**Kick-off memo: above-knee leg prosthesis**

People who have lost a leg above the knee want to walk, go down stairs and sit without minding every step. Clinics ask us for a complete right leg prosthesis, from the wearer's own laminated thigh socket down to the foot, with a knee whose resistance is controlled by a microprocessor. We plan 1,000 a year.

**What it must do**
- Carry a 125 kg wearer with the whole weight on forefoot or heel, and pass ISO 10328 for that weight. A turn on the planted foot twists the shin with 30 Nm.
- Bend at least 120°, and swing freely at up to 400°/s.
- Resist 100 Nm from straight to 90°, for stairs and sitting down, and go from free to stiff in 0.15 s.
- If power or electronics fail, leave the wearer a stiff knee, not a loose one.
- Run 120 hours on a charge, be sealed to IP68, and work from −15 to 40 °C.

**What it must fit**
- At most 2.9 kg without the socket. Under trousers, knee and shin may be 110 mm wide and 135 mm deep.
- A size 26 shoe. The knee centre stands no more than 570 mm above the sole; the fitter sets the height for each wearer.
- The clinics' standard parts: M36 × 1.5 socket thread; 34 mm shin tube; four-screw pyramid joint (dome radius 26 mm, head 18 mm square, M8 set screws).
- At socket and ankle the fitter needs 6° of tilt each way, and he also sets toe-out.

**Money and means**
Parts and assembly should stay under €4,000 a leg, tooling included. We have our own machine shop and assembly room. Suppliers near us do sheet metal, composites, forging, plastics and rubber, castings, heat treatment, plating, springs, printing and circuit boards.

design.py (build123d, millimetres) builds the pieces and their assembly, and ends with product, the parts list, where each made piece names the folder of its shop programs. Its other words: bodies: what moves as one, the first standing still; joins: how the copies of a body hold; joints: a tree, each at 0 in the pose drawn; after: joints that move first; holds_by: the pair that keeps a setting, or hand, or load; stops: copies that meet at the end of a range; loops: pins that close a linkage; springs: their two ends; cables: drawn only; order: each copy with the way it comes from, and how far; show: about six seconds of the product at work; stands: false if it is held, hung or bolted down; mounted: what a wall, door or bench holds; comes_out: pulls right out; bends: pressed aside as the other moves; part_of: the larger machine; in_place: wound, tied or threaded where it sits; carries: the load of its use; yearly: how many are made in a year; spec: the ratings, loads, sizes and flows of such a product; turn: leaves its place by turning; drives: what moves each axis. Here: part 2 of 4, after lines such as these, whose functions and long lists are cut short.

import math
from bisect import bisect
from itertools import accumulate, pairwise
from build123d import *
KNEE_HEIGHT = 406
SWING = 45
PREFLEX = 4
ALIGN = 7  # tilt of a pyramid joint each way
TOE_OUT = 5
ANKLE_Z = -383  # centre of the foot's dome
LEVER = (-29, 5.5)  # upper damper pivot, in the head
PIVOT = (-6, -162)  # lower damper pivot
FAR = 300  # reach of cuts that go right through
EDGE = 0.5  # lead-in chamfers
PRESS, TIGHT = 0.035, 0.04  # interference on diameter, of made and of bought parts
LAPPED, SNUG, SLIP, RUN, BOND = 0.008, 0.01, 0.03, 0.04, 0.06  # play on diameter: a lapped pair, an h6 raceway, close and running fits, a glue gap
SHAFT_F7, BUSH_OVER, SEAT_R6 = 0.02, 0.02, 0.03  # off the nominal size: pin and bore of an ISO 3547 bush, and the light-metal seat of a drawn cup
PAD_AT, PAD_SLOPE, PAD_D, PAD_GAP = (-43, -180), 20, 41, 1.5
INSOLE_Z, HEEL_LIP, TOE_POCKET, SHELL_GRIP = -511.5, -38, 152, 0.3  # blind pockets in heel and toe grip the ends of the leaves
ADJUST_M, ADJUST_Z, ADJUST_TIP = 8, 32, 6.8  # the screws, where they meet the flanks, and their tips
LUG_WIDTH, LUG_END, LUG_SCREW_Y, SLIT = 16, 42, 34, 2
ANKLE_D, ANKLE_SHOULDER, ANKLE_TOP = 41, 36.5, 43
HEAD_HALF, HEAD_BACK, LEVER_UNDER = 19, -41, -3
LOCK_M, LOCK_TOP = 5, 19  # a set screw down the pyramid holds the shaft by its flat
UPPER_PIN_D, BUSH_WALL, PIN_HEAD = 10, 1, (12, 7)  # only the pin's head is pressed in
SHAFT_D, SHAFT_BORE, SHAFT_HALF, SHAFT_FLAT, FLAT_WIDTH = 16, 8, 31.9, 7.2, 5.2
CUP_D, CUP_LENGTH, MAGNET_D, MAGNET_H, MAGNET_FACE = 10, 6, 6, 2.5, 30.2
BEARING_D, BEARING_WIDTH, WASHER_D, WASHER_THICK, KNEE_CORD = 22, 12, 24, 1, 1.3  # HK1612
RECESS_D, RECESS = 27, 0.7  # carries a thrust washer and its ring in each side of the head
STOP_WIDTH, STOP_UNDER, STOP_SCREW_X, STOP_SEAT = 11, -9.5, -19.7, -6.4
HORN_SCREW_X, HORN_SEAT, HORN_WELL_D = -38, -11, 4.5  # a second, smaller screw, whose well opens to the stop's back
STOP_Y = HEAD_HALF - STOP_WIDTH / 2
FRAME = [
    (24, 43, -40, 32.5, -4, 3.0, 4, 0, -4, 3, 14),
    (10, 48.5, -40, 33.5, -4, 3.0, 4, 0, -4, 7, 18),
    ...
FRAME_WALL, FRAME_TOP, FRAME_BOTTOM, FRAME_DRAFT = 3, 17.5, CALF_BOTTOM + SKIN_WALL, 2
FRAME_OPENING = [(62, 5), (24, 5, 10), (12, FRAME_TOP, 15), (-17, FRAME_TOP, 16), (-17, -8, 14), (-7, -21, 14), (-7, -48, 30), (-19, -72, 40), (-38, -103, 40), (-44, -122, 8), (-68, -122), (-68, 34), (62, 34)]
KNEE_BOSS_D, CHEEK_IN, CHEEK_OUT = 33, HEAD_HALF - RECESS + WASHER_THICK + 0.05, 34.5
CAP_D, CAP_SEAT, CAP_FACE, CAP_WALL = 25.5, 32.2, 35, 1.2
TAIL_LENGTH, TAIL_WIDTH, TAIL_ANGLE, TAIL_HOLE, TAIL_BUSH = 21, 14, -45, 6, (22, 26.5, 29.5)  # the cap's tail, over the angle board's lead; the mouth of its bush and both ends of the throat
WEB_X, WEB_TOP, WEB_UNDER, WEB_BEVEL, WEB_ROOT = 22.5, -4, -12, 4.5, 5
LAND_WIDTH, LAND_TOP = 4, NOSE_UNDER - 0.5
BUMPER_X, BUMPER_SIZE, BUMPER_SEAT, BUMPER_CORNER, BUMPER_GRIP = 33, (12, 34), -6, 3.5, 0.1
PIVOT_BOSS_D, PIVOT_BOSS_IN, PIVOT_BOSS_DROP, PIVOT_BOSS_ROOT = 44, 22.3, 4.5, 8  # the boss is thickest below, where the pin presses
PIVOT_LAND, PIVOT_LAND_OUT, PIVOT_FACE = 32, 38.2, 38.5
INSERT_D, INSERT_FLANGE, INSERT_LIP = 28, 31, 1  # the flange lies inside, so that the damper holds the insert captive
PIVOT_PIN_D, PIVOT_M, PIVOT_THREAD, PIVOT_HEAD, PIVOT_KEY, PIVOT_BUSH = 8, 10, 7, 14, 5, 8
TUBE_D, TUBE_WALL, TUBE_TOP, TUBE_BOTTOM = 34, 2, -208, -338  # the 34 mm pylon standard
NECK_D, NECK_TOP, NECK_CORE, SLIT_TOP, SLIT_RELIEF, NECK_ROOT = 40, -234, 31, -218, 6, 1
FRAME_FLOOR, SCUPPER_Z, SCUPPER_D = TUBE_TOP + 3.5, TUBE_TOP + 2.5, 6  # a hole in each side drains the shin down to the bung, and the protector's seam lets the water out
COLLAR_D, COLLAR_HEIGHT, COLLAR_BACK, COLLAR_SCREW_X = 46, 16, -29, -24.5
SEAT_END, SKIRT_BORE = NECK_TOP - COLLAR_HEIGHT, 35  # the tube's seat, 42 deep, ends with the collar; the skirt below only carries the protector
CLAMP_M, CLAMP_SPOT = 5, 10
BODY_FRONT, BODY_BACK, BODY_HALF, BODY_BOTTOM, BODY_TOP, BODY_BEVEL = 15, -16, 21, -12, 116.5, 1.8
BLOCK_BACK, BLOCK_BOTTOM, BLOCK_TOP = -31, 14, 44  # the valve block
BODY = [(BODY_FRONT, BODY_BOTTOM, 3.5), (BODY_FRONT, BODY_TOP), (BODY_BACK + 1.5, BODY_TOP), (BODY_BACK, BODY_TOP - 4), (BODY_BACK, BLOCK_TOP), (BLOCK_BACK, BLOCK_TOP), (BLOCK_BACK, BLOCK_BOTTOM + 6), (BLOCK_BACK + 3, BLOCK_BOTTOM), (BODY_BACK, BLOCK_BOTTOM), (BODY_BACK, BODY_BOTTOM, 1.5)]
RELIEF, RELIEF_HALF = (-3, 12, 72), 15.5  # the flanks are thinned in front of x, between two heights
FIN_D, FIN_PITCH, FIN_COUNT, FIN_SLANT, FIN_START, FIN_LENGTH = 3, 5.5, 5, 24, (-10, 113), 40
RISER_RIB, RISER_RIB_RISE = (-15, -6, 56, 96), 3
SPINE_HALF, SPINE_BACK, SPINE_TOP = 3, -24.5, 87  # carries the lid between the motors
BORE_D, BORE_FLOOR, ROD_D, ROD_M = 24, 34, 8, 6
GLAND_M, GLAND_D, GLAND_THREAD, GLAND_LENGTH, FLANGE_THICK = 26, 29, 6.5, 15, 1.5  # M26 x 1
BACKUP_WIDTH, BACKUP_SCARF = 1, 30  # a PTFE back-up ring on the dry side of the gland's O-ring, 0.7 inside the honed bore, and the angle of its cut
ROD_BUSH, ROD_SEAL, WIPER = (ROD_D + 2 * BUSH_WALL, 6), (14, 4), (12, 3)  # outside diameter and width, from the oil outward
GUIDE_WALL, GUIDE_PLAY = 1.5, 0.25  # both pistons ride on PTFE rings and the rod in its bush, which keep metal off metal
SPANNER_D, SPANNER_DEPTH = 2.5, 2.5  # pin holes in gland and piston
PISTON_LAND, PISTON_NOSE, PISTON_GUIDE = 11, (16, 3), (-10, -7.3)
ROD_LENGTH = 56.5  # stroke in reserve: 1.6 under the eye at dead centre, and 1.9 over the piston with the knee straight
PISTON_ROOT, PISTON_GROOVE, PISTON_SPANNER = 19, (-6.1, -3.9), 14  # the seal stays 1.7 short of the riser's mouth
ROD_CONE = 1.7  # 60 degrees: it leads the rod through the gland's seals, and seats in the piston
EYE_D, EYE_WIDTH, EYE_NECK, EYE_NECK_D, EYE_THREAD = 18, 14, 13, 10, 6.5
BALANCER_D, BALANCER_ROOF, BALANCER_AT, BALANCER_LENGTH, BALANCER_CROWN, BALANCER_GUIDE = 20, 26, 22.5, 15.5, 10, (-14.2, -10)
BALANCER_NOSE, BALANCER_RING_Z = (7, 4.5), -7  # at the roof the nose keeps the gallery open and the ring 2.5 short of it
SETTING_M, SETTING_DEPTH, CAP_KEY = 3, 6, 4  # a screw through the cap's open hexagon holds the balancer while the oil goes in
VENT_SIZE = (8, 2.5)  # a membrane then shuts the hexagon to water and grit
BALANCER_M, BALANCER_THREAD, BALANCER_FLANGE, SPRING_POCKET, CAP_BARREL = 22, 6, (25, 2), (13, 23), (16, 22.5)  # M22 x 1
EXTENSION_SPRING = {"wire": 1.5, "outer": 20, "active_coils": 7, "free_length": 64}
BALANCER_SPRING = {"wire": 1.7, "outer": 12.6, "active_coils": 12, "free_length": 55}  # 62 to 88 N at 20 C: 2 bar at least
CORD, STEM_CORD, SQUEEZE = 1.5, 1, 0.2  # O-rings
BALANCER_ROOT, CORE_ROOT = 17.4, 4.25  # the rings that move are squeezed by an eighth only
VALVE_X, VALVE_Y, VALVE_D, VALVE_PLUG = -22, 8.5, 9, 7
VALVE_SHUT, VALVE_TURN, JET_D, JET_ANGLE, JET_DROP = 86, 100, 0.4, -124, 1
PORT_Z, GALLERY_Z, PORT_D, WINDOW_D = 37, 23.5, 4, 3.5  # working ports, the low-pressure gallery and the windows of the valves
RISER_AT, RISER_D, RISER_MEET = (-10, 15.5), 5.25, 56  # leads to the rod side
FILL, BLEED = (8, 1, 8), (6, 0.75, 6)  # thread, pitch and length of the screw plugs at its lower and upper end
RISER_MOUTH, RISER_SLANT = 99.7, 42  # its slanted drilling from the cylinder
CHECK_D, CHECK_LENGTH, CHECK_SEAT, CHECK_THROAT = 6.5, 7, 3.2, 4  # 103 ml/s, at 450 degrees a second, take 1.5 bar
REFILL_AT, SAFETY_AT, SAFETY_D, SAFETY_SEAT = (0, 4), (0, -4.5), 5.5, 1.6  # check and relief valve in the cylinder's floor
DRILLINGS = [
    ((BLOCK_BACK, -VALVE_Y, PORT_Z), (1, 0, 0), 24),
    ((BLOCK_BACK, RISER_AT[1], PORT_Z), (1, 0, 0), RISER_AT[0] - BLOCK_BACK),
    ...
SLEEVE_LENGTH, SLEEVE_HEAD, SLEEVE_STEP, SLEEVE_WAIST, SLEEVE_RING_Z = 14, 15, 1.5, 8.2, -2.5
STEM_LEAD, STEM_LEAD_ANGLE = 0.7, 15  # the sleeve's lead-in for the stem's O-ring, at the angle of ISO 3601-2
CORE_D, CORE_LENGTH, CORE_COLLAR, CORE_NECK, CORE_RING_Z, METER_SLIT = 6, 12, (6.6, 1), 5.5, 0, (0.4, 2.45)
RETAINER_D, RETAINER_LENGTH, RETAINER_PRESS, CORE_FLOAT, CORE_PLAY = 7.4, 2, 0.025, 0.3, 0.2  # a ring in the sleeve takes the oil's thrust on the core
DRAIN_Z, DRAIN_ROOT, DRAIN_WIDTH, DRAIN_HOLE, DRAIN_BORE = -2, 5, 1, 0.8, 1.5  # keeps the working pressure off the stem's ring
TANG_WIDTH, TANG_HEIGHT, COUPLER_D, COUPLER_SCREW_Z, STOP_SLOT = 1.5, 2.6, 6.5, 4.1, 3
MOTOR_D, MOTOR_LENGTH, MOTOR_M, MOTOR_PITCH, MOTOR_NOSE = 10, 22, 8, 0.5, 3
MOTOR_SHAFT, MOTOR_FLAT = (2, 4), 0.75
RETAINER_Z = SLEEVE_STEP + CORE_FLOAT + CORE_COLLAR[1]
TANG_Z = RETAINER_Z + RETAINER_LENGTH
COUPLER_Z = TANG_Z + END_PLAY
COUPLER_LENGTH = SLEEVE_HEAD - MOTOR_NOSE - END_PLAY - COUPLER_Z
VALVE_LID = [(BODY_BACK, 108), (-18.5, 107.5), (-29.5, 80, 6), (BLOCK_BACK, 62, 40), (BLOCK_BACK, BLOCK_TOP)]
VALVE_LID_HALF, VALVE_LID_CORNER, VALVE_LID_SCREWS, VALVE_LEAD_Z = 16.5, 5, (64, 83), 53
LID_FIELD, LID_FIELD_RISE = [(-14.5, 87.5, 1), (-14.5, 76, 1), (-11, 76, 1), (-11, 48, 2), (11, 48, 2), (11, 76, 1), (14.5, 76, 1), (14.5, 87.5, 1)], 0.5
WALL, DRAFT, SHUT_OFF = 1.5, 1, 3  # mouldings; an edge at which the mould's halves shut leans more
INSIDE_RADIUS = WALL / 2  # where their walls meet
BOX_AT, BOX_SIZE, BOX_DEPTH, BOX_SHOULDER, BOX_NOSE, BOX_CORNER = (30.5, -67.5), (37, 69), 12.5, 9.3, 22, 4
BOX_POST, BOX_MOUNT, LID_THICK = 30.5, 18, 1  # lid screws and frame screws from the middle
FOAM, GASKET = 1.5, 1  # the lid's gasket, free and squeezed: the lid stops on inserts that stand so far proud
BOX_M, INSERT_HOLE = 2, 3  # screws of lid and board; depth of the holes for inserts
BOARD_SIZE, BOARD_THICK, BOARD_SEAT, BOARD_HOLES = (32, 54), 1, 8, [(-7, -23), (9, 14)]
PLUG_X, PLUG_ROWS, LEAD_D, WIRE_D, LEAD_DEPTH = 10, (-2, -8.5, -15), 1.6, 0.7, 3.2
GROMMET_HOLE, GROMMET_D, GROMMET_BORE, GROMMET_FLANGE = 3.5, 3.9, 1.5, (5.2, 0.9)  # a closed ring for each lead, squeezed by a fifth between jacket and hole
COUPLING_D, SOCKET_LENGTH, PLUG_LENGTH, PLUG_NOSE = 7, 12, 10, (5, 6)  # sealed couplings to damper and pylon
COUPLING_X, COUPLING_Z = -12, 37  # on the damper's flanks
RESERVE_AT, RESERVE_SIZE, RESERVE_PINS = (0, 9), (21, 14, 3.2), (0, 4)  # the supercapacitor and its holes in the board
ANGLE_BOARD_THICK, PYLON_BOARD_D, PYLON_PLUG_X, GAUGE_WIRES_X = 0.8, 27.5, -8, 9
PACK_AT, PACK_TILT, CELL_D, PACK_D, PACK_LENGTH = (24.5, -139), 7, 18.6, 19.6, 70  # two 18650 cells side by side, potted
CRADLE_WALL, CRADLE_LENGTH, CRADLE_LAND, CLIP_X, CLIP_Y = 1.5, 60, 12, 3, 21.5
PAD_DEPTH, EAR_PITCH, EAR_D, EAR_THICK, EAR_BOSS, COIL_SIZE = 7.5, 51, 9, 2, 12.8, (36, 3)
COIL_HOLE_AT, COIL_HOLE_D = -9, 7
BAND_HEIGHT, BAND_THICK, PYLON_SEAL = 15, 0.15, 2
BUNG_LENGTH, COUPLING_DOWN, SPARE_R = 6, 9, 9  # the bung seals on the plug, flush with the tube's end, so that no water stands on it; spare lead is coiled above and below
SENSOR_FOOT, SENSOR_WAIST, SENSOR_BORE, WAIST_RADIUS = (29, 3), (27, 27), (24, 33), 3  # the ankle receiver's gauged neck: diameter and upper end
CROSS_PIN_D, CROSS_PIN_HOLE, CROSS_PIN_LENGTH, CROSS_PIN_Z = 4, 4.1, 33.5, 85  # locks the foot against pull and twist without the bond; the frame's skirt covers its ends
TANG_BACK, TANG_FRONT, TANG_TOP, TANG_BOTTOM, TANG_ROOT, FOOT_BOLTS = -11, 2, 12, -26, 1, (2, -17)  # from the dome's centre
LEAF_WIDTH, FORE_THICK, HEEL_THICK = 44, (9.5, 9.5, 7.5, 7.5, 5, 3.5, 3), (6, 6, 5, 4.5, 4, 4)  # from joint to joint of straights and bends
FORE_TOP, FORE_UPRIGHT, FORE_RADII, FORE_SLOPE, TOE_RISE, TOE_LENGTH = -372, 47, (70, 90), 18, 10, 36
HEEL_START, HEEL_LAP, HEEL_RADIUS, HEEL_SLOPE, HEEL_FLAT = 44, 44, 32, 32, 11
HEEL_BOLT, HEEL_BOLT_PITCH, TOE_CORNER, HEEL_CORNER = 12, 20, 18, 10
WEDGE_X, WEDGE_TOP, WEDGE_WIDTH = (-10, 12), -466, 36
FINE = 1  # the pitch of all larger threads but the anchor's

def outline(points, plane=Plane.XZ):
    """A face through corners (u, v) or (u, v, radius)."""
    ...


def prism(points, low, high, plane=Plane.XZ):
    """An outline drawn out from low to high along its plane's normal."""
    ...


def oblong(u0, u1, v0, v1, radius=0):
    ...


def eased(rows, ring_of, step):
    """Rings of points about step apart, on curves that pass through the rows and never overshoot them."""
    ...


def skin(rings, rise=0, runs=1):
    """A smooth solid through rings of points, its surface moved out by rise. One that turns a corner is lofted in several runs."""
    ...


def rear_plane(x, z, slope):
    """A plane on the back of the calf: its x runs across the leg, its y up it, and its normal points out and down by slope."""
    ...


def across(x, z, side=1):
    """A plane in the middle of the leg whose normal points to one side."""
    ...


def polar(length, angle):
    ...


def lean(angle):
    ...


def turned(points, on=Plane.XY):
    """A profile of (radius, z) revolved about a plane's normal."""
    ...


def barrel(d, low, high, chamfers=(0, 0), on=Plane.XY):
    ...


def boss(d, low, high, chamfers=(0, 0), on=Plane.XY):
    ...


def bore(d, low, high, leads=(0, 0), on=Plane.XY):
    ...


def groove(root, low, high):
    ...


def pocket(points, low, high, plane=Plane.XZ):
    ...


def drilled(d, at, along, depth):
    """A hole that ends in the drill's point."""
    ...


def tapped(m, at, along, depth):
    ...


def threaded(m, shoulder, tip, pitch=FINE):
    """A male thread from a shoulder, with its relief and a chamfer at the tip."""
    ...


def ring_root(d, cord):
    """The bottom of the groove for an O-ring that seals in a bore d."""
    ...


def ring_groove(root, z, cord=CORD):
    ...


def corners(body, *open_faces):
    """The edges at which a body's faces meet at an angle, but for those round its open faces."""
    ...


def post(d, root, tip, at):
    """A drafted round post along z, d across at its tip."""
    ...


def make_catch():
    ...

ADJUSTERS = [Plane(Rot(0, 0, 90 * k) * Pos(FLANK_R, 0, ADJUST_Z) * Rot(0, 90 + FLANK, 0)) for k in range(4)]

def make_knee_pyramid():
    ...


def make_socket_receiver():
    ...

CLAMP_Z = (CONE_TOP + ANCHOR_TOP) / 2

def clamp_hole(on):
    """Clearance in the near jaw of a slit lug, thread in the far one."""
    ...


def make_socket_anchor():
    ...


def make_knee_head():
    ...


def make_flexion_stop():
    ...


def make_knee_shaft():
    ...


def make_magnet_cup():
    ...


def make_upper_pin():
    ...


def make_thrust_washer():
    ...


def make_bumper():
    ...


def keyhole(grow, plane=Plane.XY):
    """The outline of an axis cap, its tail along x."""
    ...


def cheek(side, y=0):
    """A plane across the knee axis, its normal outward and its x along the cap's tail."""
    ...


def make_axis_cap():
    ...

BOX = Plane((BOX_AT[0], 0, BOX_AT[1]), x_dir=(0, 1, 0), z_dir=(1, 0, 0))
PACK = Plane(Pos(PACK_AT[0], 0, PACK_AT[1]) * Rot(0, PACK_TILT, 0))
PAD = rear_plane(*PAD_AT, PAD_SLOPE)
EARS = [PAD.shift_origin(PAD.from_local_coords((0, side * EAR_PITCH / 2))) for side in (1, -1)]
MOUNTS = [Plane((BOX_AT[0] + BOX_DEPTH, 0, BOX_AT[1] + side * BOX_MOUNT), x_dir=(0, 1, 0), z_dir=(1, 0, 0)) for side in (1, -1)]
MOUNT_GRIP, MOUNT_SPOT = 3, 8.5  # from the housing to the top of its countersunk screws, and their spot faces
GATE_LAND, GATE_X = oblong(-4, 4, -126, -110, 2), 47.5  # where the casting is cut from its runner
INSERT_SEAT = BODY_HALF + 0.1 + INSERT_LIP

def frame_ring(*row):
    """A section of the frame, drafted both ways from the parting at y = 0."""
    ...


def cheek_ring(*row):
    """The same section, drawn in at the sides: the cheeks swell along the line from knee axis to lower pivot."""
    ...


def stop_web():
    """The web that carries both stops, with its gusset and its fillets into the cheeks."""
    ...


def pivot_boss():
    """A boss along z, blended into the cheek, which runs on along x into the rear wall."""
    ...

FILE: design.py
def frame_bodies(stock=0):
    """The frame's outside and the room in it; the casting has stock on the faces that are machined."""
    web = stop_web()
    with BuildPart(mode=Mode.PRIVATE) as outside:
        add(skin(eased(FRAME, frame_ring, 10)))
        split(bisect_by=Plane.XY.offset(FRAME_BOTTOM - stock))
        for side in (-1, 1):
            loft([keyhole(2.1, cheek(side, CHEEK_OUT - 8)), keyhole(1.7, cheek(side, CHEEK_OUT + stock))], ruled=True)
            add(post(PIVOT_LAND, PIVOT_BOSS_IN, PIVOT_LAND_OUT, (0, 0)).moved(across(*PIVOT, side).location))
        add(prism(GATE_LAND, GATE_X - FRAME_WALL, GATE_X + stock, Plane.YZ))
        for ear in EARS:
            boss(EAR_D, -EAR_BOSS, stock * 1.2 - PAD_DEPTH, (0, stock), ear)
    with BuildPart(mode=Mode.PRIVATE) as room:
        add(skin(eased(FRAME, cheek_ring, 8), -FRAME_WALL))
        split(bisect_by=Plane.XY.offset(FRAME_FLOOR))
        boss(NECK_CORE, FRAME_BOTTOM - 15, FRAME_FLOOR)
        add(web, mode=Mode.SUBTRACT)
        pocket(oblong(WEB_X, WEB_X + LAND_WIDTH, BUMPER_SEAT, LAND_TOP + stock), -HEAD_HALF, HEAD_HALF)
        pocket(oblong(-CRADLE_LAND / 2, CRADLE_LAND / 2, -CRADLE_LENGTH / 2, CRADLE_LENGTH / 2, 3), 0, 20, Plane(PACK.location * Plane.YZ.offset(PACK_D / 2 + CRADLE_WALL).location))
        for side in (-1, 1):
            bore(KNEE_BOSS_D, CHEEK_IN - stock, FAR, (-1 - stock, 0), across(0, 0, side))  # its chamfer leads the head's seal in
            add(pivot_boss().moved(Plane((PIVOT[0], 0, PIVOT[1] - PIVOT_BOSS_DROP), x_dir=(-1, 0, -1), z_dir=(0, side, 0)).location), mode=Mode.SUBTRACT)
            bore(PIVOT_LAND, INSERT_SEAT - stock, FAR, on=across(*PIVOT, side))
        for mount in MOUNTS:
            bore(10, 0, 20, on=mount)
    return outside.part, room.part


def make_frame():
    outside, room = frame_bodies()
    with BuildPart() as part:
        add(outside)
        add(room, mode=Mode.SUBTRACT)
        pocket(FRAME_OPENING, -FAR, FAR)
        for side in (-1, 1):
            # Bearing seat and cap pocket
            extrude(keyhole(0, cheek(side, CAP_SEAT)), 10, mode=Mode.SUBTRACT)
            bore(BEARING_D - SEAT_R6, 0, CAP_SEAT, (0, 0.3), cheek(side))
            # Seat of the pivot insert
            bore(INSERT_D, 0, FAR, on=across(*PIVOT, side))
        bore(TAIL_HOLE, CHEEK_IN, CHEEK_OUT, on=Plane(cheek(1).location * Pos(TAIL_LENGTH, 0)))
        bore(SCUPPER_D, -FAR, FAR, on=across(0, SCUPPER_Z))
        with BuildSketch(Plane((BUMPER_X, 0, BUMPER_SEAT))):
            RectangleRounded(*BUMPER_SIZE, BUMPER_CORNER)
        extrude(amount=WEB_TOP - BUMPER_SEAT, mode=Mode.SUBTRACT)
        # The slit neck that takes the pylon
        bore(TUBE_D + RUN, SEAT_END, TUBE_TOP, (0.4, 0))
        bore(SKIRT_BORE, FRAME_BOTTOM, SEAT_END, (EDGE, 0))
        add(turned(oblong((NECK_D - RUN) / 2, FAR, -FAR, NECK_TOP, NECK_ROOT)), mode=Mode.SUBTRACT)
        pocket(oblong(-FAR, 0, FRAME_BOTTOM, SLIT_TOP), -SLIT / 2, SLIT / 2)
        bore(SLIT_RELIEF, 0, FAR, on=rear_plane(0, SLIT_TOP, 0))
        # Fastenings of the charging pad and the electronics housing
        for ear in EARS:
            bore(3, -EAR_BOSS - 3, 0, on=ear)
        bore(COIL_HOLE_D, -EAR_BOSS - 3, 0, on=Plane(PAD.location * Pos(0, COIL_HOLE_AT)))
        for mount in MOUNTS:
            bore(3.4, -1, MOUNT_GRIP + 0.3, (0, 1.95), mount)
            bore(MOUNT_SPOT, MOUNT_GRIP + 0.3, FAR, on=mount)
    return part.part


INSERT_IN = INSERT_SEAT - INSERT_LIP - PIVOT_FACE
PIN_TIP = BODY_HALF - PIVOT_BUSH + EDGE - PIVOT_FACE


def make_pivot_insert():
    with BuildPart() as part:
        boss(INSERT_D - BOND, INSERT_IN, 0, (0, 0.3))
        boss(INSERT_FLANGE, INSERT_IN, INSERT_IN + INSERT_LIP)
        bore(PIVOT_PIN_D, INSERT_IN, 0)
        bore(PIVOT_M - FINE, -PIVOT_THREAD - 3 * FINE, 0)
        bore(PIVOT_M, -PIVOT_THREAD - 1.5 * FINE, 0)
    return part.part


def make_pivot_pin():
    with BuildPart() as part:
        boss(PIVOT_HEAD, 0, 2, (0, EDGE))
        threaded(PIVOT_M, 0, -PIVOT_THREAD)
        boss(PIVOT_PIN_D - SLIP, PIN_TIP, -PIVOT_THREAD, (EDGE, 0))
        drilled(PIVOT_KEY, (0, 0, 2), (0, 0, -1), PIVOT_KEY)
        hex_socket(PIVOT_KEY, 2, PIVOT_KEY - 1)
    return part.part


COLLAR_SCREW = Plane((COLLAR_SCREW_X, 0, -COLLAR_HEIGHT / 2), x_dir=(1, 0, 0), z_dir=(0, -1, 0))


def collar_outline():
    with BuildSketch(mode=Mode.PRIVATE) as plan:
        Circle(COLLAR_D / 2)
        Rectangle(-COLLAR_BACK, LUG_WIDTH, align=(Align.MAX, Align.CENTER))
        fillet(plan.vertices().filter_by_position(Axis.X, COLLAR_BACK + 1, 0), 4.5)
        fillet(plan.vertices().group_by(Axis.X)[0], 1)
    return plan.face()


def make_clamp_collar():
    with BuildPart() as part:
        extrude(collar_outline(), -COLLAR_HEIGHT)
        bore(NECK_D, -COLLAR_HEIGHT, 0, (0, NECK_ROOT))
        pocket(oblong(-FAR, 0, -SLIT / 2, SLIT / 2), -COLLAR_HEIGHT, 0, Plane.XY)
        clamp_hole(COLLAR_SCREW)
        bore(CLAMP_SPOT, LUG_WIDTH / 2, FAR, on=COLLAR_SCREW)
    return part.part


# ---- Damper
FINS = [(start, start + polar(FIN_LENGTH, -90 - FIN_SLANT)) for start in (Vector(FIN_START[0] + k * FIN_PITCH, FIN_START[1]) for k in range(FIN_COUNT))]
RELIEF_OUTLINE = oblong(RELIEF[0], 3 * BODY_FRONT, *RELIEF[1:], 9)
SPINE = oblong(-SPINE_HALF, SPINE_HALF, BLOCK_TOP + 10, SPINE_TOP, 2.5)
RISER_WAY = Vector(*RISER_AT).normalized()
RISER_FEED = Plane(RISER_WAY * (BORE_D / 2) + Vector(0, 0, RISER_MOUTH), z_dir=RISER_WAY * lean(RISER_SLANT) - Vector(0, 0, 1))
RISER_FEED_DEPTH = (Vector(*RISER_AT).length - BORE_D / 2) / math.sin(math.radians(RISER_SLANT))
BORE_MOUTH, BALANCER_MOUTH, SEAL_LEAD = BODY_TOP - GLAND_THREAD - 3 * FINE, BODY_BOTTOM + BALANCER_THREAD + 3 * FINE, 0.45
CHECK_TOP = BALANCER_ROOF + CHECK_LENGTH
RISER_ENDS = [Plane((*RISER_AT, z), z_dir=(0, 0, out)) for z, out in ((BODY_BOTTOM, -1), (BODY_TOP, 1))]


def make_damper_body():
    riser = Plane((*RISER_AT, 0))
    with BuildPart() as part:
        extrude(outline(BODY), BODY_HALF, both=True)
        chamfer(part.edges().group_by(Axis.Z)[-1].filter_by(Axis.X), BODY_BEVEL)
        add(prism(SPINE, SPINE_BACK, BODY_BACK, Plane.YZ))
        add(prism(oblong(*RISER_RIB, 4), -BODY_HALF - RISER_RIB_RISE, -BODY_HALF))
        for side in (-1, 1):
            pocket(RELIEF_OUTLINE, side * RELIEF_HALF, side * FAR)
        # Cooling fins on the outer flank
        for start, end in FINS:
            along = Plane((start.X, -BODY_HALF - 0.1, start.Y), x_dir=(0, -1, 0), z_dir=((end - start).X, 0, (end - start).Y))
            r = FIN_D / 2
            add(turned([(0, -r), (r, -r, r - 0.01), (r, FIN_LENGTH + r, r - 0.01), (0, FIN_LENGTH + r)], along), mode=Mode.SUBTRACT)
        # Cylinder, balancer, and the check and relief valves between them
        bore(BORE_D, BORE_FLOOR, BORE_MOUTH, (0, SEAL_LEAD))
        bore(GLAND_M - FINE, BORE_MOUTH, BODY_TOP)
        bore(GLAND_M, BODY_TOP - GLAND_THREAD - 1.5 * FINE, BODY_TOP)
        bore(BALANCER_D, BALANCER_MOUTH, BALANCER_ROOF, (SEAL_LEAD, 0))
        bore(BALANCER_M - FINE, BODY_BOTTOM, BALANCER_MOUTH)
        bore(BALANCER_M, BODY_BOTTOM, BODY_BOTTOM + BALANCER_THREAD + 1.5 * FINE)
        for d, place in ((CHECK_D, REFILL_AT), (SAFETY_D, SAFETY_AT)):
            bore(d, BALANCER_ROOF, CHECK_TOP, on=Plane((*place, 0)))
            bore(CHECK_THROAT, CHECK_TOP, BORE_FLOOR, on=Plane((*place, 0)))
        # Riser to the rod side, with the seat of its check valve and the fill and bleed ports
        bore(RISER_D, BODY_BOTTOM, BODY_TOP, on=riser)
        bore(CHECK_D, BODY_BOTTOM, CHECK_TOP, on=riser)
        for (m, pitch, length), mouth in zip((FILL, BLEED), RISER_ENDS):
            bore(m - pitch, -length - 4 * pitch, 0, on=mouth)
            bore(m, -length - 2 * pitch, 0, on=mouth)
        drilled(WINDOW_D, RISER_FEED.offset(-PORT_D).origin, RISER_FEED.z_dir, RISER_FEED_DEPTH + PORT_D)
        # Valve bores, cross drillings, pivot bushes and lid screws
        for side in (-1, 1):
            bore(VALVE_D, BLOCK_BOTTOM, BLOCK_TOP, (0, EDGE / 2), Plane((VALVE_X, side * VALVE_Y, 0)))
            bore(PIVOT_PIN_D + 2 * BUSH_WALL, BODY_HALF - PIVOT_BUSH, BODY_HALF, (0, EDGE), across(0, 0, side))
        for at, along, depth in DRILLINGS:
            drilled(PORT_D, at, along, depth)
        for z in VALVE_LID_SCREWS:
            tapped(2.5, (SPINE_BACK, 0, z), (1, 0, 0), 8)
    return part.part


GLAND_RING_Z = 2.3 - GLAND_LENGTH
GLAND_GROOVE = GLAND_RING_Z - 0.7 * CORD, GLAND_RING_Z + 0.7 * CORD + BACKUP_WIDTH
GLAND_BORE, SEAL_GROOVE = 8.2, (-7.3, -2.8)
GLAND_SPANNER = 20  # between the pin holes


def make_gland():
    with BuildPart() as part:
        boss(GLAND_D, 0, FLANGE_THICK, (0, EDGE))
        threaded(GLAND_M, 0, -GLAND_THREAD)
        boss(BORE_D - BOND, -GLAND_LENGTH, -GLAND_THREAD, (EDGE, 0))
        groove(ring_root(BORE_D, CORD), *GLAND_GROOVE)
        bore(GLAND_BORE, -GLAND_LENGTH, FLANGE_THICK)
        bore(ROD_BUSH[0], -GLAND_LENGTH, SEAL_GROOVE[0], (0.3, 0))
        bore(ROD_SEAL[0], *SEAL_GROOVE)
        bore(WIPER[0], FLANGE_THICK - WIPER[1], FLANGE_THICK, (0, 0.3))
        for side in (-1, 1):
            drilled(SPANNER_D, (side * GLAND_SPANNER / 2, 0, FLANGE_THICK), (0, 0, -1), SPANNER_DEPTH)
    return part.part


def rod_cone():
    return turned([(0, -ROD_CONE), (ROD_M / 2, -ROD_CONE), ((ROD_D - RUN) / 2, 0), (0, 0)])


def make_piston():
    with BuildPart() as part:
        boss(BORE_D - GUIDE_PLAY, -PISTON_LAND, 0, (0.3, EDGE))
        boss(PISTON_NOSE[0], -PISTON_LAND - PISTON_NOSE[1], -PISTON_LAND, (EDGE, 0))
        groove(PISTON_ROOT, *PISTON_GROOVE)
        groove(BORE_D - 2 * GUIDE_WALL, *PISTON_GUIDE)
        bore(ROD_M, -PISTON_LAND - PISTON_NOSE[1], 0)
        add(rod_cone(), mode=Mode.SUBTRACT)
        for side in (-1, 1):
            drilled(SPANNER_D, (side * PISTON_SPANNER / 2, 0, 0), (0, 0, -1), SPANNER_DEPTH)
    return part.part


STRAIGHT_SPAN = math.dist(LEVER, PIVOT)


def make_piston_rod():
    with BuildPart() as part:
        boss(ROD_D - RUN, 0, ROD_LENGTH)
        add(rod_cone())
        threaded(ROD_M, -ROD_CONE, 1 - PISTON_LAND - PISTON_NOSE[1])
        threaded(ROD_M, ROD_LENGTH, ROD_LENGTH + EYE_THREAD)
    return part.part


def make_rod_eye():
    waist = polar(EYE_D / 2, -16)
    with BuildPart() as part:
        Sphere(EYE_D / 2)
        add(turned([(0, -EYE_NECK), (EYE_NECK_D / 2, -EYE_NECK), (waist.X, waist.Y), (0, waist.Y)]))
        for side in (-1, 1):
            split(bisect_by=across(0, 0, side).offset(EYE_WIDTH / 2), keep=Keep.BOTTOM)
        bore(UPPER_PIN_D + 2 * BUSH_WALL, -EYE_D, EYE_D, on=across(0, 0))
        bore(ROD_M, -EYE_NECK, 0)
    return part.part


def make_balancing_piston():
    with BuildPart() as part:
        boss(BALANCER_D - GUIDE_PLAY, -BALANCER_LENGTH, -BALANCER_NOSE[1], (EDGE, EDGE))
        boss(BALANCER_NOSE[0], -BALANCER_NOSE[1], 0, (0, EDGE))
        ring_groove(BALANCER_ROOT, BALANCER_RING_Z)
        groove(BALANCER_D - 2 * GUIDE_WALL, *BALANCER_GUIDE)
        bore(SPRING_POCKET[0], -BALANCER_LENGTH, -BALANCER_CROWN)
        tapped(SETTING_M, (0, 0, -BALANCER_CROWN), (0, 0, 1), SETTING_DEPTH)
    return part.part


def make_balancer_cap():
    with BuildPart() as part:
        boss(BALANCER_FLANGE[0], -BALANCER_FLANGE[1], 0, (EDGE, 0))
        boss(CAP_BARREL[0], -CAP_BARREL[1], 0, (EDGE, 0))
        threaded(BALANCER_M, 0, BALANCER_THREAD)
        bore(SPRING_POCKET[0], BALANCER_THREAD - SPRING_POCKET[1], BALANCER_THREAD)
        hex_socket(CAP_KEY, 0, CAP_BARREL[1])
        bore(VENT_SIZE[0], -CAP_BARREL[1], VENT_SIZE[1] - CAP_BARREL[1])
    return part.part


PORT = Plane((0, 0, PORT_Z - BLOCK_TOP), z_dir=(1, 0, 0))
DRAIN = Plane((0, 0, DRAIN_Z), z_dir=(1, 0, 0))
JET = Plane(PORT.origin - Vector(0, 0, JET_DROP), z_dir=polar(1, JET_ANGLE))
# The coupler's screw runs in a slot of the sleeve, whose ends are the open valve and the safe state
STOP_CHORD = (MOTOR_M - MOTOR_PITCH) / 2 * math.cos(math.radians(VALVE_TURN / 2) + math.asin(2 / (MOTOR_M - MOTOR_PITCH)))


def make_valve_sleeve():
    with BuildPart() as part:
        boss(VALVE_D - SLIP, -SLEEVE_LENGTH, 0, (EDGE, 0))
        boss(MOTOR_D, 0, SLEEVE_HEAD)
        bore(CORE_D, -SLEEVE_LENGTH, SLEEVE_STEP)
        with Locations((0, 0, SLEEVE_STEP - STEM_LEAD / 2)):
            Cone(CORE_D / 2, CORE_D / 2 + STEM_LEAD * lean(STEM_LEAD_ANGLE), STEM_LEAD, mode=Mode.SUBTRACT)
        bore(CORE_COLLAR[0] + CORE_PLAY, SLEEVE_STEP, RETAINER_Z)
        bore(RETAINER_D, RETAINER_Z, TANG_Z)
        bore(MOTOR_M - MOTOR_PITCH, TANG_Z, SLEEVE_HEAD)
        bore(MOTOR_M, SLEEVE_HEAD - MOTOR_NOSE - 1, SLEEVE_HEAD)
        ring_groove(ring_root(VALVE_D, STEM_CORD), SLEEVE_RING_Z, STEM_CORD)
        # Opposed windows on one groove, so that the oil doesn't push the core aside
        groove(SLEEVE_WAIST, PORT.origin.Z - PORT_D / 2, PORT.origin.Z + PORT_D / 2)
        bore(WINDOW_D, -VALVE_D, VALVE_D, on=PORT)
        pocket(oblong(STOP_CHORD, MOTOR_D, -MOTOR_D, MOTOR_D), -STOP_SLOT / 2, STOP_SLOT / 2, Plane.XY.offset(COUPLER_Z + COUPLER_SCREW_Z).rotated((0, 0, VALVE_TURN / 2)))
    return part.part


METER_ANGLE = -10  # a metering slit trails each window, and closes last


def make_valve_core():
    with BuildPart() as part:
        boss(CORE_D - LAPPED, -CORE_LENGTH, RETAINER_Z, (0.3, 0))
        boss(CORE_COLLAR[0], RETAINER_Z - CORE_COLLAR[1], RETAINER_Z)
        boss(CORE_NECK, RETAINER_Z, TANG_Z + TANG_HEIGHT)
        ring_groove(CORE_ROOT, CORE_RING_Z, STEM_CORD)
        groove(DRAIN_ROOT, DRAIN_Z - DRAIN_WIDTH / 2, DRAIN_Z + DRAIN_WIDTH / 2)
        bore(DRAIN_HOLE, -CORE_D, CORE_D, on=DRAIN)
        drilled(DRAIN_BORE, (0, 0, -CORE_LENGTH), (0, 0, 1), CORE_LENGTH + DRAIN_Z + DRAIN_WIDTH / 2)
        drilled(PORT_D, (0, 0, -CORE_LENGTH), (0, 0, 1), CORE_LENGTH + PORT.origin.Z + 2)
        bore(WINDOW_D, -CORE_D, CORE_D, on=PORT)
        bore(JET_D, 0, CORE_D, on=JET)
        for turn in (METER_ANGLE, METER_ANGLE + 180):
            pocket(oblong(METER_SLIT[1], CORE_D, -CORE_D, CORE_D), -METER_SLIT[0] / 2, METER_SLIT[0] / 2, Plane(PORT.origin).rotated((0, 0, turn)))
        for side in (-1, 1):
            pocket(oblong(-FAR, FAR, TANG_Z, FAR), side * TANG_WIDTH / 2, side * FAR)
    return part.part


def make_core_retainer():
    with BuildPart() as part:
        boss(RETAINER_D + RETAINER_PRESS, 0, RETAINER_LENGTH, (0.1, 0))
        bore(CORE_NECK + CORE_PLAY, 0, RETAINER_LENGTH)
    return part.part

def make_coupler():
    with BuildPart() as part:
        boss(COUPLER_D, 0, COUPLER_LENGTH, (0, 0.3))
        bore(MOTOR_SHAFT[0], 0, COUPLER_LENGTH)
        pocket(oblong(-FAR, FAR, 0, TANG_HEIGHT), -(TANG_WIDTH + RUN) / 2, (TANG_WIDTH + RUN) / 2)
        bore(2, 0, COUPLER_D, on=Plane((0, 0, COUPLER_SCREW_Z), z_dir=(1, 0, 0)))
    return part.part


# The lid's open end stands on the valve block with its back wall, and leans away toward the rim; the bead of silicone fills the wedge
VALVE_LID_END = Plane(Pos(BLOCK_BACK, 0, BLOCK_TOP + 0.05) * Rot(0, -SHUT_OFF, 0))


def valve_lid_body(inset=0):
    """The lid's outside or, set in by its wall, the room under it. It is drawn off backward, along -x."""
    (_, top), (x1, z1), (x2, z2, r2), (x3, z3, r3), (x4, _) = VALVE_LID
    rim, half, end = BODY_BACK + inset, VALVE_LID_HALF - inset, BLOCK_TOP - 2 * inset
    rise = (rim - x4) * lean(DRAFT)
    side = [(rim, top + 1), (x1 + inset * 1.1 + (top + 1 - z1) * (x1 - x2) / (z1 - z2), top + 1), (x2 + inset, z2 - inset / 3, r2), (x3 + inset, z3, r3), (x4 + inset, end), (rim, end)]
    faces = [outline(oblong(less - half, half - less, 0, top - inset - less, VALVE_LID_CORNER - inset - less), Plane.YZ.offset(x)) for x, less in ((rim, 0), (x4 - 1, rise))]
    return prism(side, -FAR, FAR) & Solid.make_loft([face.outer_wire() for face in faces], ruled=True)


LID_WELLS = [Plane((SPINE_BACK, 0, z), x_dir=(0, 1, 0), z_dir=(-1, 0, 0)) for z in VALVE_LID_SCREWS]
LID_WELL_D = 5.4
LEAD_NOTCH = [(BODY_BACK - deep * (LEAD_D + 0.2), VALVE_LEAD_Z + side * (LEAD_D / 2 + 0.2 - 0.1 * deep)) for deep, side in ((0, -1), (0, 1), (1, 1), (1, -1))]  # for the motor leads


def valve_lid_room():
    with BuildPart(mode=Mode.PRIVATE) as room:
        add(valve_lid_body(WALL))
        open_faces = room.faces().sort_by(Axis.X)[-1], room.faces().sort_by(Axis.Z)[0]
        fillet(corners(room.part, *open_faces), INSIDE_RADIUS)
    return room.part


def make_valve_lid():
    with BuildPart() as part:
        add(valve_lid_body())
        fillet([e for e in part.edges() if abs(e.center().Y) > VALVE_LID_HALF - 1 and e.bounding_box().max.X < BODY_BACK - 1], 1.2)
        add(valve_lid_body().moved(Pos(-LID_FIELD_RISE, 0)) & prism(LID_FIELD, -FAR, 0, Plane.YZ))
        add(valve_lid_room(), mode=Mode.SUBTRACT)
        split(bisect_by=VALVE_LID_END)
        for well in LID_WELLS:
            add(post(LID_WELL_D + 2.2, 8, 0, (0, 0)).moved(well.location) & valve_lid_body(WALL / 2))
            add(post(LID_WELL_D, 8, WALL, (0, 0)).moved(well.location), mode=Mode.SUBTRACT)
            bore(2.9, 0, WALL, on=well)
        pocket(LEAD_NOTCH, -FAR, FAR)
    return part.part


def make_spring(sizes, fitted):
    return make_ring(sizes["outer"], sizes["outer"] - 2 * sizes["wire"], fitted)


LEVER_AT = Vector(*LEVER).rotate(Axis.Z, PREFLEX)
SPAN = (LEVER_AT - Vector(*PIVOT)).length
PISTON_AT = SPAN - EYE_NECK - ROD_LENGTH
EXTENSION_FITTED = PISTON_AT - PISTON_LAND - BORE_FLOOR
BALANCER_SEAT = BODY_BOTTOM + BALANCER_THREAD - SPRING_POCKET[1]
BALANCER_FITTED = BALANCER_AT - BALANCER_CROWN - BALANCER_SEAT


def make_extension_spring():
    return make_spring(EXTENSION_SPRING, EXTENSION_FITTED)


def make_balancer_spring():
    return make_spring(BALANCER_SPRING, BALANCER_FITTED)


# ---- Electronics
def housing_body(inset=0):
    """The housing's outside or the room in it, from its rim at z = 0."""
    (w, h), shoulder, depth = (size - 2 * inset for size in BOX_SIZE), BOX_SHOULDER - 2 * inset / 3, BOX_DEPTH - inset
    nose, corner = BOX_NOSE - inset / 2, BOX_CORNER - inset
    section = [(-w / 2, 0), (w / 2, 0), (w / 2, shoulder), (nose / 2, depth, corner), (-nose / 2, depth, corner), (-w / 2, shoulder)]
    with BuildPart(mode=Mode.PRIVATE) as part:
        with BuildSketch():
            RectangleRounded(w, h, corner)
        extrude(amount=depth + 1, taper=DRAFT)
        extrude(outline(section), h, both=True, mode=Mode.INTERSECT)
        fillet(corners(part.part, part.faces().sort_by(Axis.Z)[0]), INSIDE_RADIUS + WALL - inset)
    return part.part


GROMMETS = [Plane((side * (BOX_SIZE[0] / 2 - LEAD_DEPTH * lean(DRAFT)), row, LEAD_DEPTH), z_dir=(side, 0, 0)) for side in (-1, 1) for row in PLUG_ROWS]


def insert_hole(m, mouth, inward, at):
    """The seat of a heat-set insert, and room under it for the screw's tip."""
    seat, tip = (m + 1) / 2, m / 2 + 0.1
    outline = [(0, 0), (seat, 0), (seat, INSERT_HOLE), (tip, INSERT_HOLE + EDGE), (0, INSERT_HOLE + EDGE)]
    add(turned(outline, Plane((*at, mouth), z_dir=(0, 0, inward))), mode=Mode.SUBTRACT)


def housing_moulding():
    with BuildPart(mode=Mode.PRIVATE) as part:
        add(housing_body())
        add(housing_body(WALL), mode=Mode.SUBTRACT)
        floor = BOX_DEPTH - WALL / 2
        for side in (-1, 1):
            add(post(6, floor, 0, (0, side * BOX_POST)))
            insert_hole(BOX_M, 0, 1, (0, side * BOX_POST))
            add(post(7, floor, BOARD_SEAT, (0, side * BOX_MOUNT)))
            insert_hole(3, BOX_DEPTH, -1, (0, side * BOX_MOUNT))
        for at in BOARD_HOLES:
            add(post(6, floor, BOARD_SEAT, at))
            insert_hole(BOX_M, BOARD_SEAT, 1, at)
    return part.part


def make_electronics_housing():
    with BuildPart() as part:
        add(housing_moulding())
        for hole in GROMMETS:
            bore(GROMMET_HOLE, -2 * WALL, WALL, on=hole)
    return part.part


def make_electronics_lid():
    with BuildPart() as part:
        with BuildSketch():
            RectangleRounded(*BOX_SIZE, BOX_CORNER)
            with GridLocations(0, 2 * BOX_POST, 1, 2):
                Circle(BOX_M / 2 + 0.2, mode=Mode.SUBTRACT)
        extrude(amount=-LID_THICK)
    return part.part


def make_lid_gasket():
    with BuildPart() as part:
        with BuildSketch():
            RectangleRounded(*BOX_SIZE, BOX_CORNER)
            RectangleRounded(BOX_SIZE[0] - 6.4, 2 * BOX_POST - 9.4, 2, mode=Mode.SUBTRACT)
            with GridLocations(0, 2 * BOX_POST, 1, 2):
                Circle((BOX_M + 1) / 2, mode=Mode.SUBTRACT)
        extrude(amount=-FOAM)
    return part.part


def make_grommet():
    d, thick = GROMMET_FLANGE
    with BuildPart() as part:
        boss(GROMMET_D, -WALL, 0)
        boss(d, 0, thick)
        boss(d, -WALL - thick, -WALL, (EDGE, 0))
        bore(GROMMET_BORE, -WALL - thick, thick)
    return part.part


def make_main_board():
    with BuildPart() as part:
        with BuildSketch():
            RectangleRounded(*BOARD_SIZE, 2)
            with Locations([(-x, y) for x, y in BOARD_HOLES]):
                Circle(BOX_M / 2 + 0.2, mode=Mode.SUBTRACT)
        extrude(amount=BOARD_THICK)
    return part.part


def make_angle_board():
    with BuildPart() as part:
        extrude(keyhole(-CAP_WALL - 0.2), ANGLE_BOARD_THICK)
    return part.part


def make_pylon_board():
    with BuildPart() as part:
        boss(PYLON_BOARD_D - 0.2, 0, BOARD_THICK)
    return part.part


def make_battery_cradle():
    r = CELL_D / 2
    with BuildPart() as part:
        with BuildSketch():
            SlotCenterToCenter(CELL_D, PACK_D + 2 * CRADLE_WALL, rotation=90)
            # A slit rib on each side holds a long lead clear of the damper
            with Locations((CLIP_X, 0)):
                RectangleRounded(2 * CLIP_X, 2 * CLIP_Y + 2.5 * LEAD_D, 1.5)
                with GridLocations(0, 2 * CLIP_Y, 1, 2):
                    Circle(LEAD_D / 2, mode=Mode.SUBTRACT)
                with GridLocations(0, 2 * (CLIP_Y + LEAD_D), 1, 2):
                    Rectangle(0.7 * LEAD_D, 2 * LEAD_D, mode=Mode.SUBTRACT)
            SlotCenterToCenter(CELL_D, PACK_D, rotation=90, mode=Mode.SUBTRACT)
            split(bisect_by=Plane.YZ.offset(r / 10))
        extrude(amount=CRADLE_LENGTH / 2, both=True)
    return part.part


def make_charging_cover():
    with BuildPart() as part:
        add(post(PAD_D, -PAD_DEPTH, 0, (0, 0)))
        fillet(part.edges().sort_by(Axis.Z)[-1], 1.5)
        with BuildSketch(Plane.XY.offset(-PAD_DEPTH)):
            SlotCenterToCenter(EAR_PITCH, EAR_D, rotation=90)
            with GridLocations(0, EAR_PITCH, 1, 2):
                Circle(1.7, mode=Mode.SUBTRACT)
        extrude(amount=EAR_THICK)
        add(post(PAD_D - 2 * WALL, -PAD_DEPTH, -WALL, (0, 0)), mode=Mode.SUBTRACT)
        fillet(part.faces().filter_by(Plane.XY).sort_by(Axis.Z)[-2].edges(), INSIDE_RADIUS)
    return part.part


# ---- Pylon
TUBE_PIN = across(0, ANKLE_Z + ANKLE_TOP + CROSS_PIN_Z - TUBE_BOTTOM)


def make_pylon():
    with BuildPart() as part:
        boss(TUBE_D, 0, TUBE_TOP - TUBE_BOTTOM, (0, EDGE))
        bore(TUBE_D - 2 * TUBE_WALL, 0, TUBE_TOP - TUBE_BOTTOM)
        bore(CROSS_PIN_HOLE, -FAR, FAR, on=TUBE_PIN)
    return part.part


def make_cross_pin():
    with BuildPart() as part:
        boss(CROSS_PIN_D, -CROSS_PIN_LENGTH / 2, CROSS_PIN_LENGTH / 2)
    return part.part


def make_pylon_seal():
    return make_ring(TUBE_D + 0.5, SENSOR_FOOT[0], PYLON_SEAL / (1 - SQUEEZE))


# ---- Foot
def leaf_path(start, heading, moves):
    """Stations (point, heading) along the right-hand face of a leaf. A move is a length, or (radius, turn to the left)."""
    stations = [[(Vector(*start), heading)]]
    for move in moves:
        at, heading = stations[-1][-1]
        if isinstance(move, tuple):
            radius = math.copysign(*move)
            centre = at + polar(radius, heading + 90)
            stations.append([(centre + polar(radius, heading + move[1] * t - 90), heading + move[1] * t) for t in (0, 0.5, 1)])
        else:
            stations.append([(at, heading), (at + polar(move, heading), heading)])
    return stations[1:]


def leaf_section(start, heading, moves, thick):
    """A tapered leaf from the side."""
    path, edges = leaf_path(start, heading, moves), []
    for stretch, (first, last) in zip(path, pairwise(thick)):
        for face in (0, 1):
            points = [at + polar(face * (first + (last - first) * k / (len(stretch) - 1)), way + 90) for k, (at, way) in enumerate(stretch)]
            edges.append(Edge.make_line(*points) if len(points) == 2 else Edge.make_three_point_arc(*points))
    edges += [Edge.make_line(at, at + polar(depth, way + 90)) for (at, way), depth in ((path[0][0], thick[0]), (path[-1][-1], thick[-1]))]
    return Face(Wire(edges)).moved(Plane.XZ.location)


def sag(radius, angle):
    return radius * (1 - math.cos(math.radians(angle)))


# Each leaf's long straight is as long as brings it down on the insole
FORE_START = (TANG_BACK - FORE_THICK[0], FORE_TOP), -90
FORE_BEND = [FORE_UPRIGHT, (FORE_RADII[0], 90 - FORE_SLOPE)]
INSTEP = leaf_path(*FORE_START, FORE_BEND)[-1][-1][0]
FORE_RUN = (INSTEP.Y - INSOLE_Z - sag(FORE_RADII[1], FORE_SLOPE)) / math.sin(math.radians(FORE_SLOPE))
FORE_LEAF = *FORE_START, [*FORE_BEND, HEEL_START, FORE_RUN - HEEL_START, (FORE_RADII[1], FORE_SLOPE + TOE_RISE), TOE_LENGTH], FORE_THICK
HEEL_FRONT = tuple(INSTEP + polar(HEEL_START, -FORE_SLOPE))[:2], 180 - FORE_SLOPE
HEEL_BEND = [HEEL_LAP, (HEEL_RADIUS, FORE_SLOPE + HEEL_SLOPE)]
HEEL_RUN = (leaf_path(*HEEL_FRONT, HEEL_BEND)[-1][-1][0].Y - INSOLE_Z - HEEL_THICK[-1] - sag(HEEL_RADIUS, HEEL_SLOPE)) / math.sin(math.radians(HEEL_SLOPE))
HEEL_LEAF = *HEEL_FRONT, [*HEEL_BEND, HEEL_RUN, (HEEL_RADIUS, -HEEL_SLOPE), HEEL_FLAT], HEEL_THICK
LAP_AT, LAP_DOWN = INSTEP + polar(HEEL_START - HEEL_BOLT, -FORE_SLOPE), polar(1, -90 - FORE_SLOPE)
HEEL_BOLTS = [Plane((LAP_AT.X, side * HEEL_BOLT_PITCH / 2, LAP_AT.Y), x_dir=(0, 1, 0), z_dir=(LAP_DOWN.X, 0, LAP_DOWN.Y)) for side in (-1, 1)]


def make_forefoot_leaf():
    with BuildPart() as part:
        extrude(leaf_section(*FORE_LEAF), LEAF_WIDTH / 2, both=True)
        fillet(part.edges().filter_by(Plane.XZ).sort_by(Axis.X)[-2:], TOE_CORNER)
        for z in FOOT_BOLTS:
            bore(9, -FAR, 0, on=Plane((0, 0, ANKLE_Z + z), z_dir=(1, 0, 0)))
        for bolt in HEEL_BOLTS:
            bore(6.6, -FORE_THICK[2], 0, on=bolt)
    return part.part


def make_heel_leaf():
    with BuildPart() as part:
        extrude(leaf_section(*HEEL_LEAF), LEAF_WIDTH / 2, both=True)
        fillet(part.edges().filter_by(Plane.XZ).sort_by(Axis.X)[:2], HEEL_CORNER)
        for bolt in HEEL_BOLTS:
            bore(6.6, 0, HEEL_THICK[0], on=bolt)
    return part.part


def make_heel_wedge():
    with BuildPart() as part:
        extrude(outline(oblong(*WEDGE_X, INSOLE_Z, WEDGE_TOP)), WEDGE_WIDTH / 2, both=True)
        for leaf in (FORE_LEAF, HEEL_LEAF):
            extrude(leaf_section(*leaf), LEAF_WIDTH, both=True, mode=Mode.SUBTRACT)
        add(part.solids().sort_by(Axis.Z)[1], mode=Mode.REPLACE)
    return part.part


# ---- Bought parts
def make_ring(outside, inside, length):
    with BuildPart() as part:
        with BuildSketch():
            Circle(outside / 2)
            Circle(inside / 2, mode=Mode.SUBTRACT)
        extrude(amount=length)
    return part.part


def make_disc(d, length):
    with BuildPart() as part:
        boss(d, 0, length, (0.2, 0.2))
    return part.part


def make_o_ring(d, cord):
    with BuildPart() as part:
        Torus((d + cord) / 2, cord / 2)
    return part.part


def make_guide_ring(d, seat):
    """It is slit, to snap into its groove."""
    with BuildPart() as part:
        add(make_ring(d - SLIP, d - 2 * GUIDE_WALL, seat[1] - seat[0] - 0.2))
        pocket(oblong(0, d, 0, d), -EDGE, EDGE)
    return part.part


def make_backup_ring():
    """It opens at a scarf cut, whose ends overlap in the groove."""
    with BuildPart() as part:
        add(make_ring(BORE_D, ring_root(BORE_D, CORD), BACKUP_WIDTH))
        pocket(oblong(0, BORE_D, -BORE_D, BORE_D), -BOND, BOND, Plane(Pos(0, 0, BACKUP_WIDTH / 2) * Rot(BACKUP_SCARF, 0, 0)))
    return part.part


def make_flared_bush():
    (mouth, throat, end), r = TAIL_BUSH, TAIL_HOLE / 2 + 0.3
    with BuildPart() as part:
        add(turned([(r - 1, mouth), (r, mouth), (r, CAP_SEAT), (r - 1, CAP_SEAT), (LEAD_D / 2, end), (LEAD_D / 2, throat)]))
    return part.part


def make_ball_valve(d, seat):
    """An insert that opens upward; its spring is left out."""
    with BuildPart() as part:
        boss(d + SNUG, 0, CHECK_LENGTH, (0.2, 0.2))
        bore(seat, 0, CHECK_LENGTH)
        bore(d - 1.1, 2, CHECK_LENGTH)
        with Locations((0, 0, 2 + 0.3 * seat)):
            Sphere(0.625 * seat)
    return part.part


def plug_nose(play=0):
    """The nose of a coupling, keyed by a flat."""
    d, length = PLUG_NOSE
    return barrel(d + play, -length, 0) & prism(oblong(-d, 0.4 * d + play / 2, -length, 0), -d, d)


def make_socket(square):
    with BuildPart() as part:
        with BuildSketch():
            RectangleRounded(COUPLING_D, COUPLING_D, 1) if square else Circle(COUPLING_D / 2)
        extrude(amount=-SOCKET_LENGTH)
        add(plug_nose(), mode=Mode.SUBTRACT)
    return part.part


def make_plug():
    with BuildPart() as part:
        boss(COUPLING_D - EDGE, 0, PLUG_LENGTH, (0, 1.5))
        add(plug_nose(TIGHT))
    return part.part


def make_nut(flats, m, body, height):
    with BuildPart() as part:
        with BuildSketch():
            RegularPolygon(flats / 2, 6, major_radius=False)
        extrude(amount=body)
        boss(flats - 0.6, body, height, (0, 0.7))
        bore(m, 0, height)
    return part.part


def hex_socket(key, top, depth):
    pocket([tuple(polar(key / math.sqrt(3), 60 * k))[:2] for k in range(6)], top - depth, top, Plane.XY)


def make_screw(head, m, length):
    """head: "cap" ISO 4762, "button" ISO 7380, "sunk" ISO 10642, "set" ISO 4026 or "pan"."""
    with BuildPart() as part:
        boss(m, -length, 0, (min(0.12 * m, 0.6), 0))
        top = {"cap": m, "button": 0.55 * m, "pan": 0.8 * m}.get(head, 0)
        if head == "cap":
            boss(1.5 * m + 1, 0, top, (0, 0.08 * m))
        elif head == "sunk":
            boss(2.24 * m, -0.62 * m, 0, (0.62 * m, 0))
        elif top:
            add(turned([(0, 0), (0.95 * m, 0), (0.95 * m, top, 0.45 * m), (0, top)]))
        hex_socket({"cap": 0.8 * m, "set": m / 2}.get(head, 0.62 * m), top, 0.45 * m)
    return part.part


def make_gearmotor():
    with BuildPart() as part:
        boss(MOTOR_D, 0, MOTOR_LENGTH, (0, EDGE))
        boss(MOTOR_M, -MOTOR_NOSE, 0, (0.3, 0))
        bore(MOTOR_SHAFT[0] + RUN, -MOTOR_NOSE, MOTOR_NOSE)
    return part.part


def make_gearmotor_shaft():
    d, length = MOTOR_SHAFT
    with BuildPart() as part:
        boss(d - 0.01, -MOTOR_NOSE - length, MOTOR_NOSE)
        pocket(oblong(MOTOR_FLAT, d, -FAR, -MOTOR_NOSE - EDGE), -d, d)
    return part.part


def make_reserve():
    with BuildPart() as part:
        with BuildSketch():
            RectangleRounded(*RESERVE_SIZE[:2], 1)
        extrude(amount=RESERVE_SIZE[2])
    return part.part


def make_battery():
    with BuildPart() as part:
        with BuildSketch():
            SlotCenterToCenter(CELL_D, PACK_D, rotation=90)
        extrude(amount=PACK_LENGTH / 2, both=True)
        fillet(part.edges().filter_by(Plane.XY), 1)
    return part.part


# ---- Where the links stand
SHIN = Pos(0, 0, KNEE_HEIGHT) * Rot(0, -SWING, 0)
KNEE = SHIN * Rot(0, -PREFLEX, 0)
THIGH = KNEE * Rot(0, -ALIGN, 0)
DAMPER = SHIN * Pos(PIVOT[0], 0, PIVOT[1]) * Rot(0, math.degrees(math.asin((LEVER_AT.X - PIVOT[0]) / SPAN)), 0)
PYLON = SHIN * Rot(0, 0, -TOE_OUT)
ANKLE = PYLON * Pos(0, 0, ANKLE_Z)
SENSOR = ANKLE * Pos(0, 0, ANKLE_TOP)
HOUSING = SHIN * BOX.location
VALVES = [DAMPER * Pos(VALVE_X, side * VALVE_Y, BLOCK_TOP) * Rot(0, 0, turn) for side, turn in ((-1, 180), (1, 90))]  # flexion, extension
SIDES = (-1, 1)
MOTOR_COUPLINGS = [DAMPER * Pos(COUPLING_X, side * (BODY_HALF + COUPLING_D / 2), COUPLING_Z) * Rot(180, 0, 0) for side in SIDES]
PYLON_COUPLING = PYLON * Pos(0, 0, TUBE_TOP - COUPLING_DOWN)
# The eight alignment screws: piece, length, receiver, pyramid and axis. At full tilt they keep 6 of thread in the socket receiver's grade 2, and 4 in the ankle receiver's harder grade 5
ALIGNERS = [
    *(("Long", 16, THIGH, KNEE, axis) for axis in ADJUSTERS),
    *(("Middle", 14, ANKLE, ANKLE, axis) for axis in ADJUSTERS),
]


def aligner(name, length, receiver, pyramid_at, axis):
    """Where an alignment screw stands when the rim of its tip bears on the pyramid's flank."""
    screw, flank = Plane(receiver * axis.location), Plane(pyramid_at * axis.location)
    cos = min(screw.z_dir.dot(flank.z_dir), 1)
    tip = ((flank.origin - screw.origin).dot(flank.z_dir) + ADJUST_TIP / 2 * math.sqrt(1 - cos**2)) / cos
    return screw.offset(tip + length).location


def aligners(name):
    return [aligner(*row) * make_screw("set", ADJUST_M, row[1]) for row in ALIGNERS if row[0] == name]


if __name__ == "__main__":
    catch, stop, cap, insert, pin, grommet = make_catch(), make_flexion_stop(), make_axis_cap(), make_pivot_insert(), make_pivot_pin(), make_grommet()
    sleeve, core, coupler, washer = make_valve_sleeve(), make_valve_core(), make_coupler(), make_thrust_washer()
    clamp_screw, box_screw = make_screw("cap", CLAMP_M, LUG_WIDTH), make_screw("pan", BOX_M, 4)
    shaft_at = KNEE * Plane(Vector(), x_dir=(0, 0, 1), z_dir=(0, 1, 0)).location
    gland_at = DAMPER * Pos(0, 0, BODY_TOP)
    assembly = Compound(children=[
        THIGH * make_socket_anchor(),  # Socket anchor-1
        THIGH * make_socket_receiver(),  # Socket receiver-1
        THIGH * Pos(LUG_WIDTH / 2, LUG_SCREW_Y, CLAMP_Z) * Rot(0, 90, 0) * clamp_screw,  # Clamp screw-1
        *aligners("Middle"),  # Middle alignment screw
        *aligners("Long"),  # Long alignment screw
        KNEE * make_knee_pyramid(),  # Knee pyramid-1
        KNEE * make_knee_head(),  # Knee head-1
        *[KNEE * Pos(0, side * STOP_Y, 0) * stop for side in SIDES],  # Flexion stop
        *[KNEE * Pos(STOP_SCREW_X, side * STOP_Y, STOP_SEAT) * Rot(180, 0, 0) * make_screw("cap", 3, 12) for side in SIDES],  # Stop screw
        *[KNEE * Pos(HORN_SCREW_X, side * STOP_Y, HORN_SEAT) * Rot(180, 0, 0) * make_screw("cap", 2, 12) for side in SIDES],  # Rear stop screw
        shaft_at * make_knee_shaft(),  # Knee shaft-1
        shaft_at * Pos(0, 0, MAGNET_FACE) * make_magnet_cup(),  # Magnet cup-1
        shaft_at * Pos(0, 0, MAGNET_FACE - MAGNET_H) * make_disc(MAGNET_D, MAGNET_H),  # Magnet-1
        KNEE * Pos(0, 0, SHAFT_FLAT + 10) * make_screw("set", LOCK_M, 10),  # Shaft screw-1
        KNEE * across(*LEVER).location * make_upper_pin(),  # Upper pin-1
        SHIN * make_frame(),  # Frame-1
        *[SHIN * cheek(side, CAP_SEAT - BEARING_WIDTH).location * make_ring(BEARING_D, SHAFT_D + SLIP, BEARING_WIDTH) for side in SIDES],  # Needle bearing
        *[KNEE * cheek(side, HEAD_HALF - RECESS).location * washer for side in SIDES],  # Thrust washer
        *[KNEE * cheek(side, (HEAD_HALF - RECESS + CHEEK_IN) / 2).location * make_o_ring(WASHER_D, KNEE_CORD) for side in SIDES],  # Knee O-ring
        SHIN * cheek(1).location * Pos(TAIL_LENGTH, 0) * make_flared_bush(),  # Angle lead bush-1
        *[SHIN * cheek(side, CAP_FACE).location * cap for side in SIDES],  # Axis cap
        SHIN * cheek(1, CAP_FACE - CAP_WALL).location * Rot(180, 0, 0) * make_angle_board(),  # Angle board-1
        SHIN * Pos(BUMPER_X, 0, BUMPER_SEAT) * make_bumper(),  # Bumper-1
        *[SHIN * across(*PIVOT, side).offset(PIVOT_FACE).location * insert for side in SIDES],  # Pivot insert
        *[SHIN * across(*PIVOT, side).offset(PIVOT_FACE).location * pin for side in SIDES],  # Pivot pin
        SHIN * Pos(0, 0, NECK_TOP) * make_clamp_collar(),  # Clamp collar-1
        SHIN * Pos(0, 0, NECK_TOP) * COLLAR_SCREW.offset(LUG_WIDTH / 2).location * clamp_screw,  # Clamp screw-2
        HOUSING * make_electronics_housing(),  # Electronics housing-1
        HOUSING * make_lid_gasket(),  # Lid gasket-1
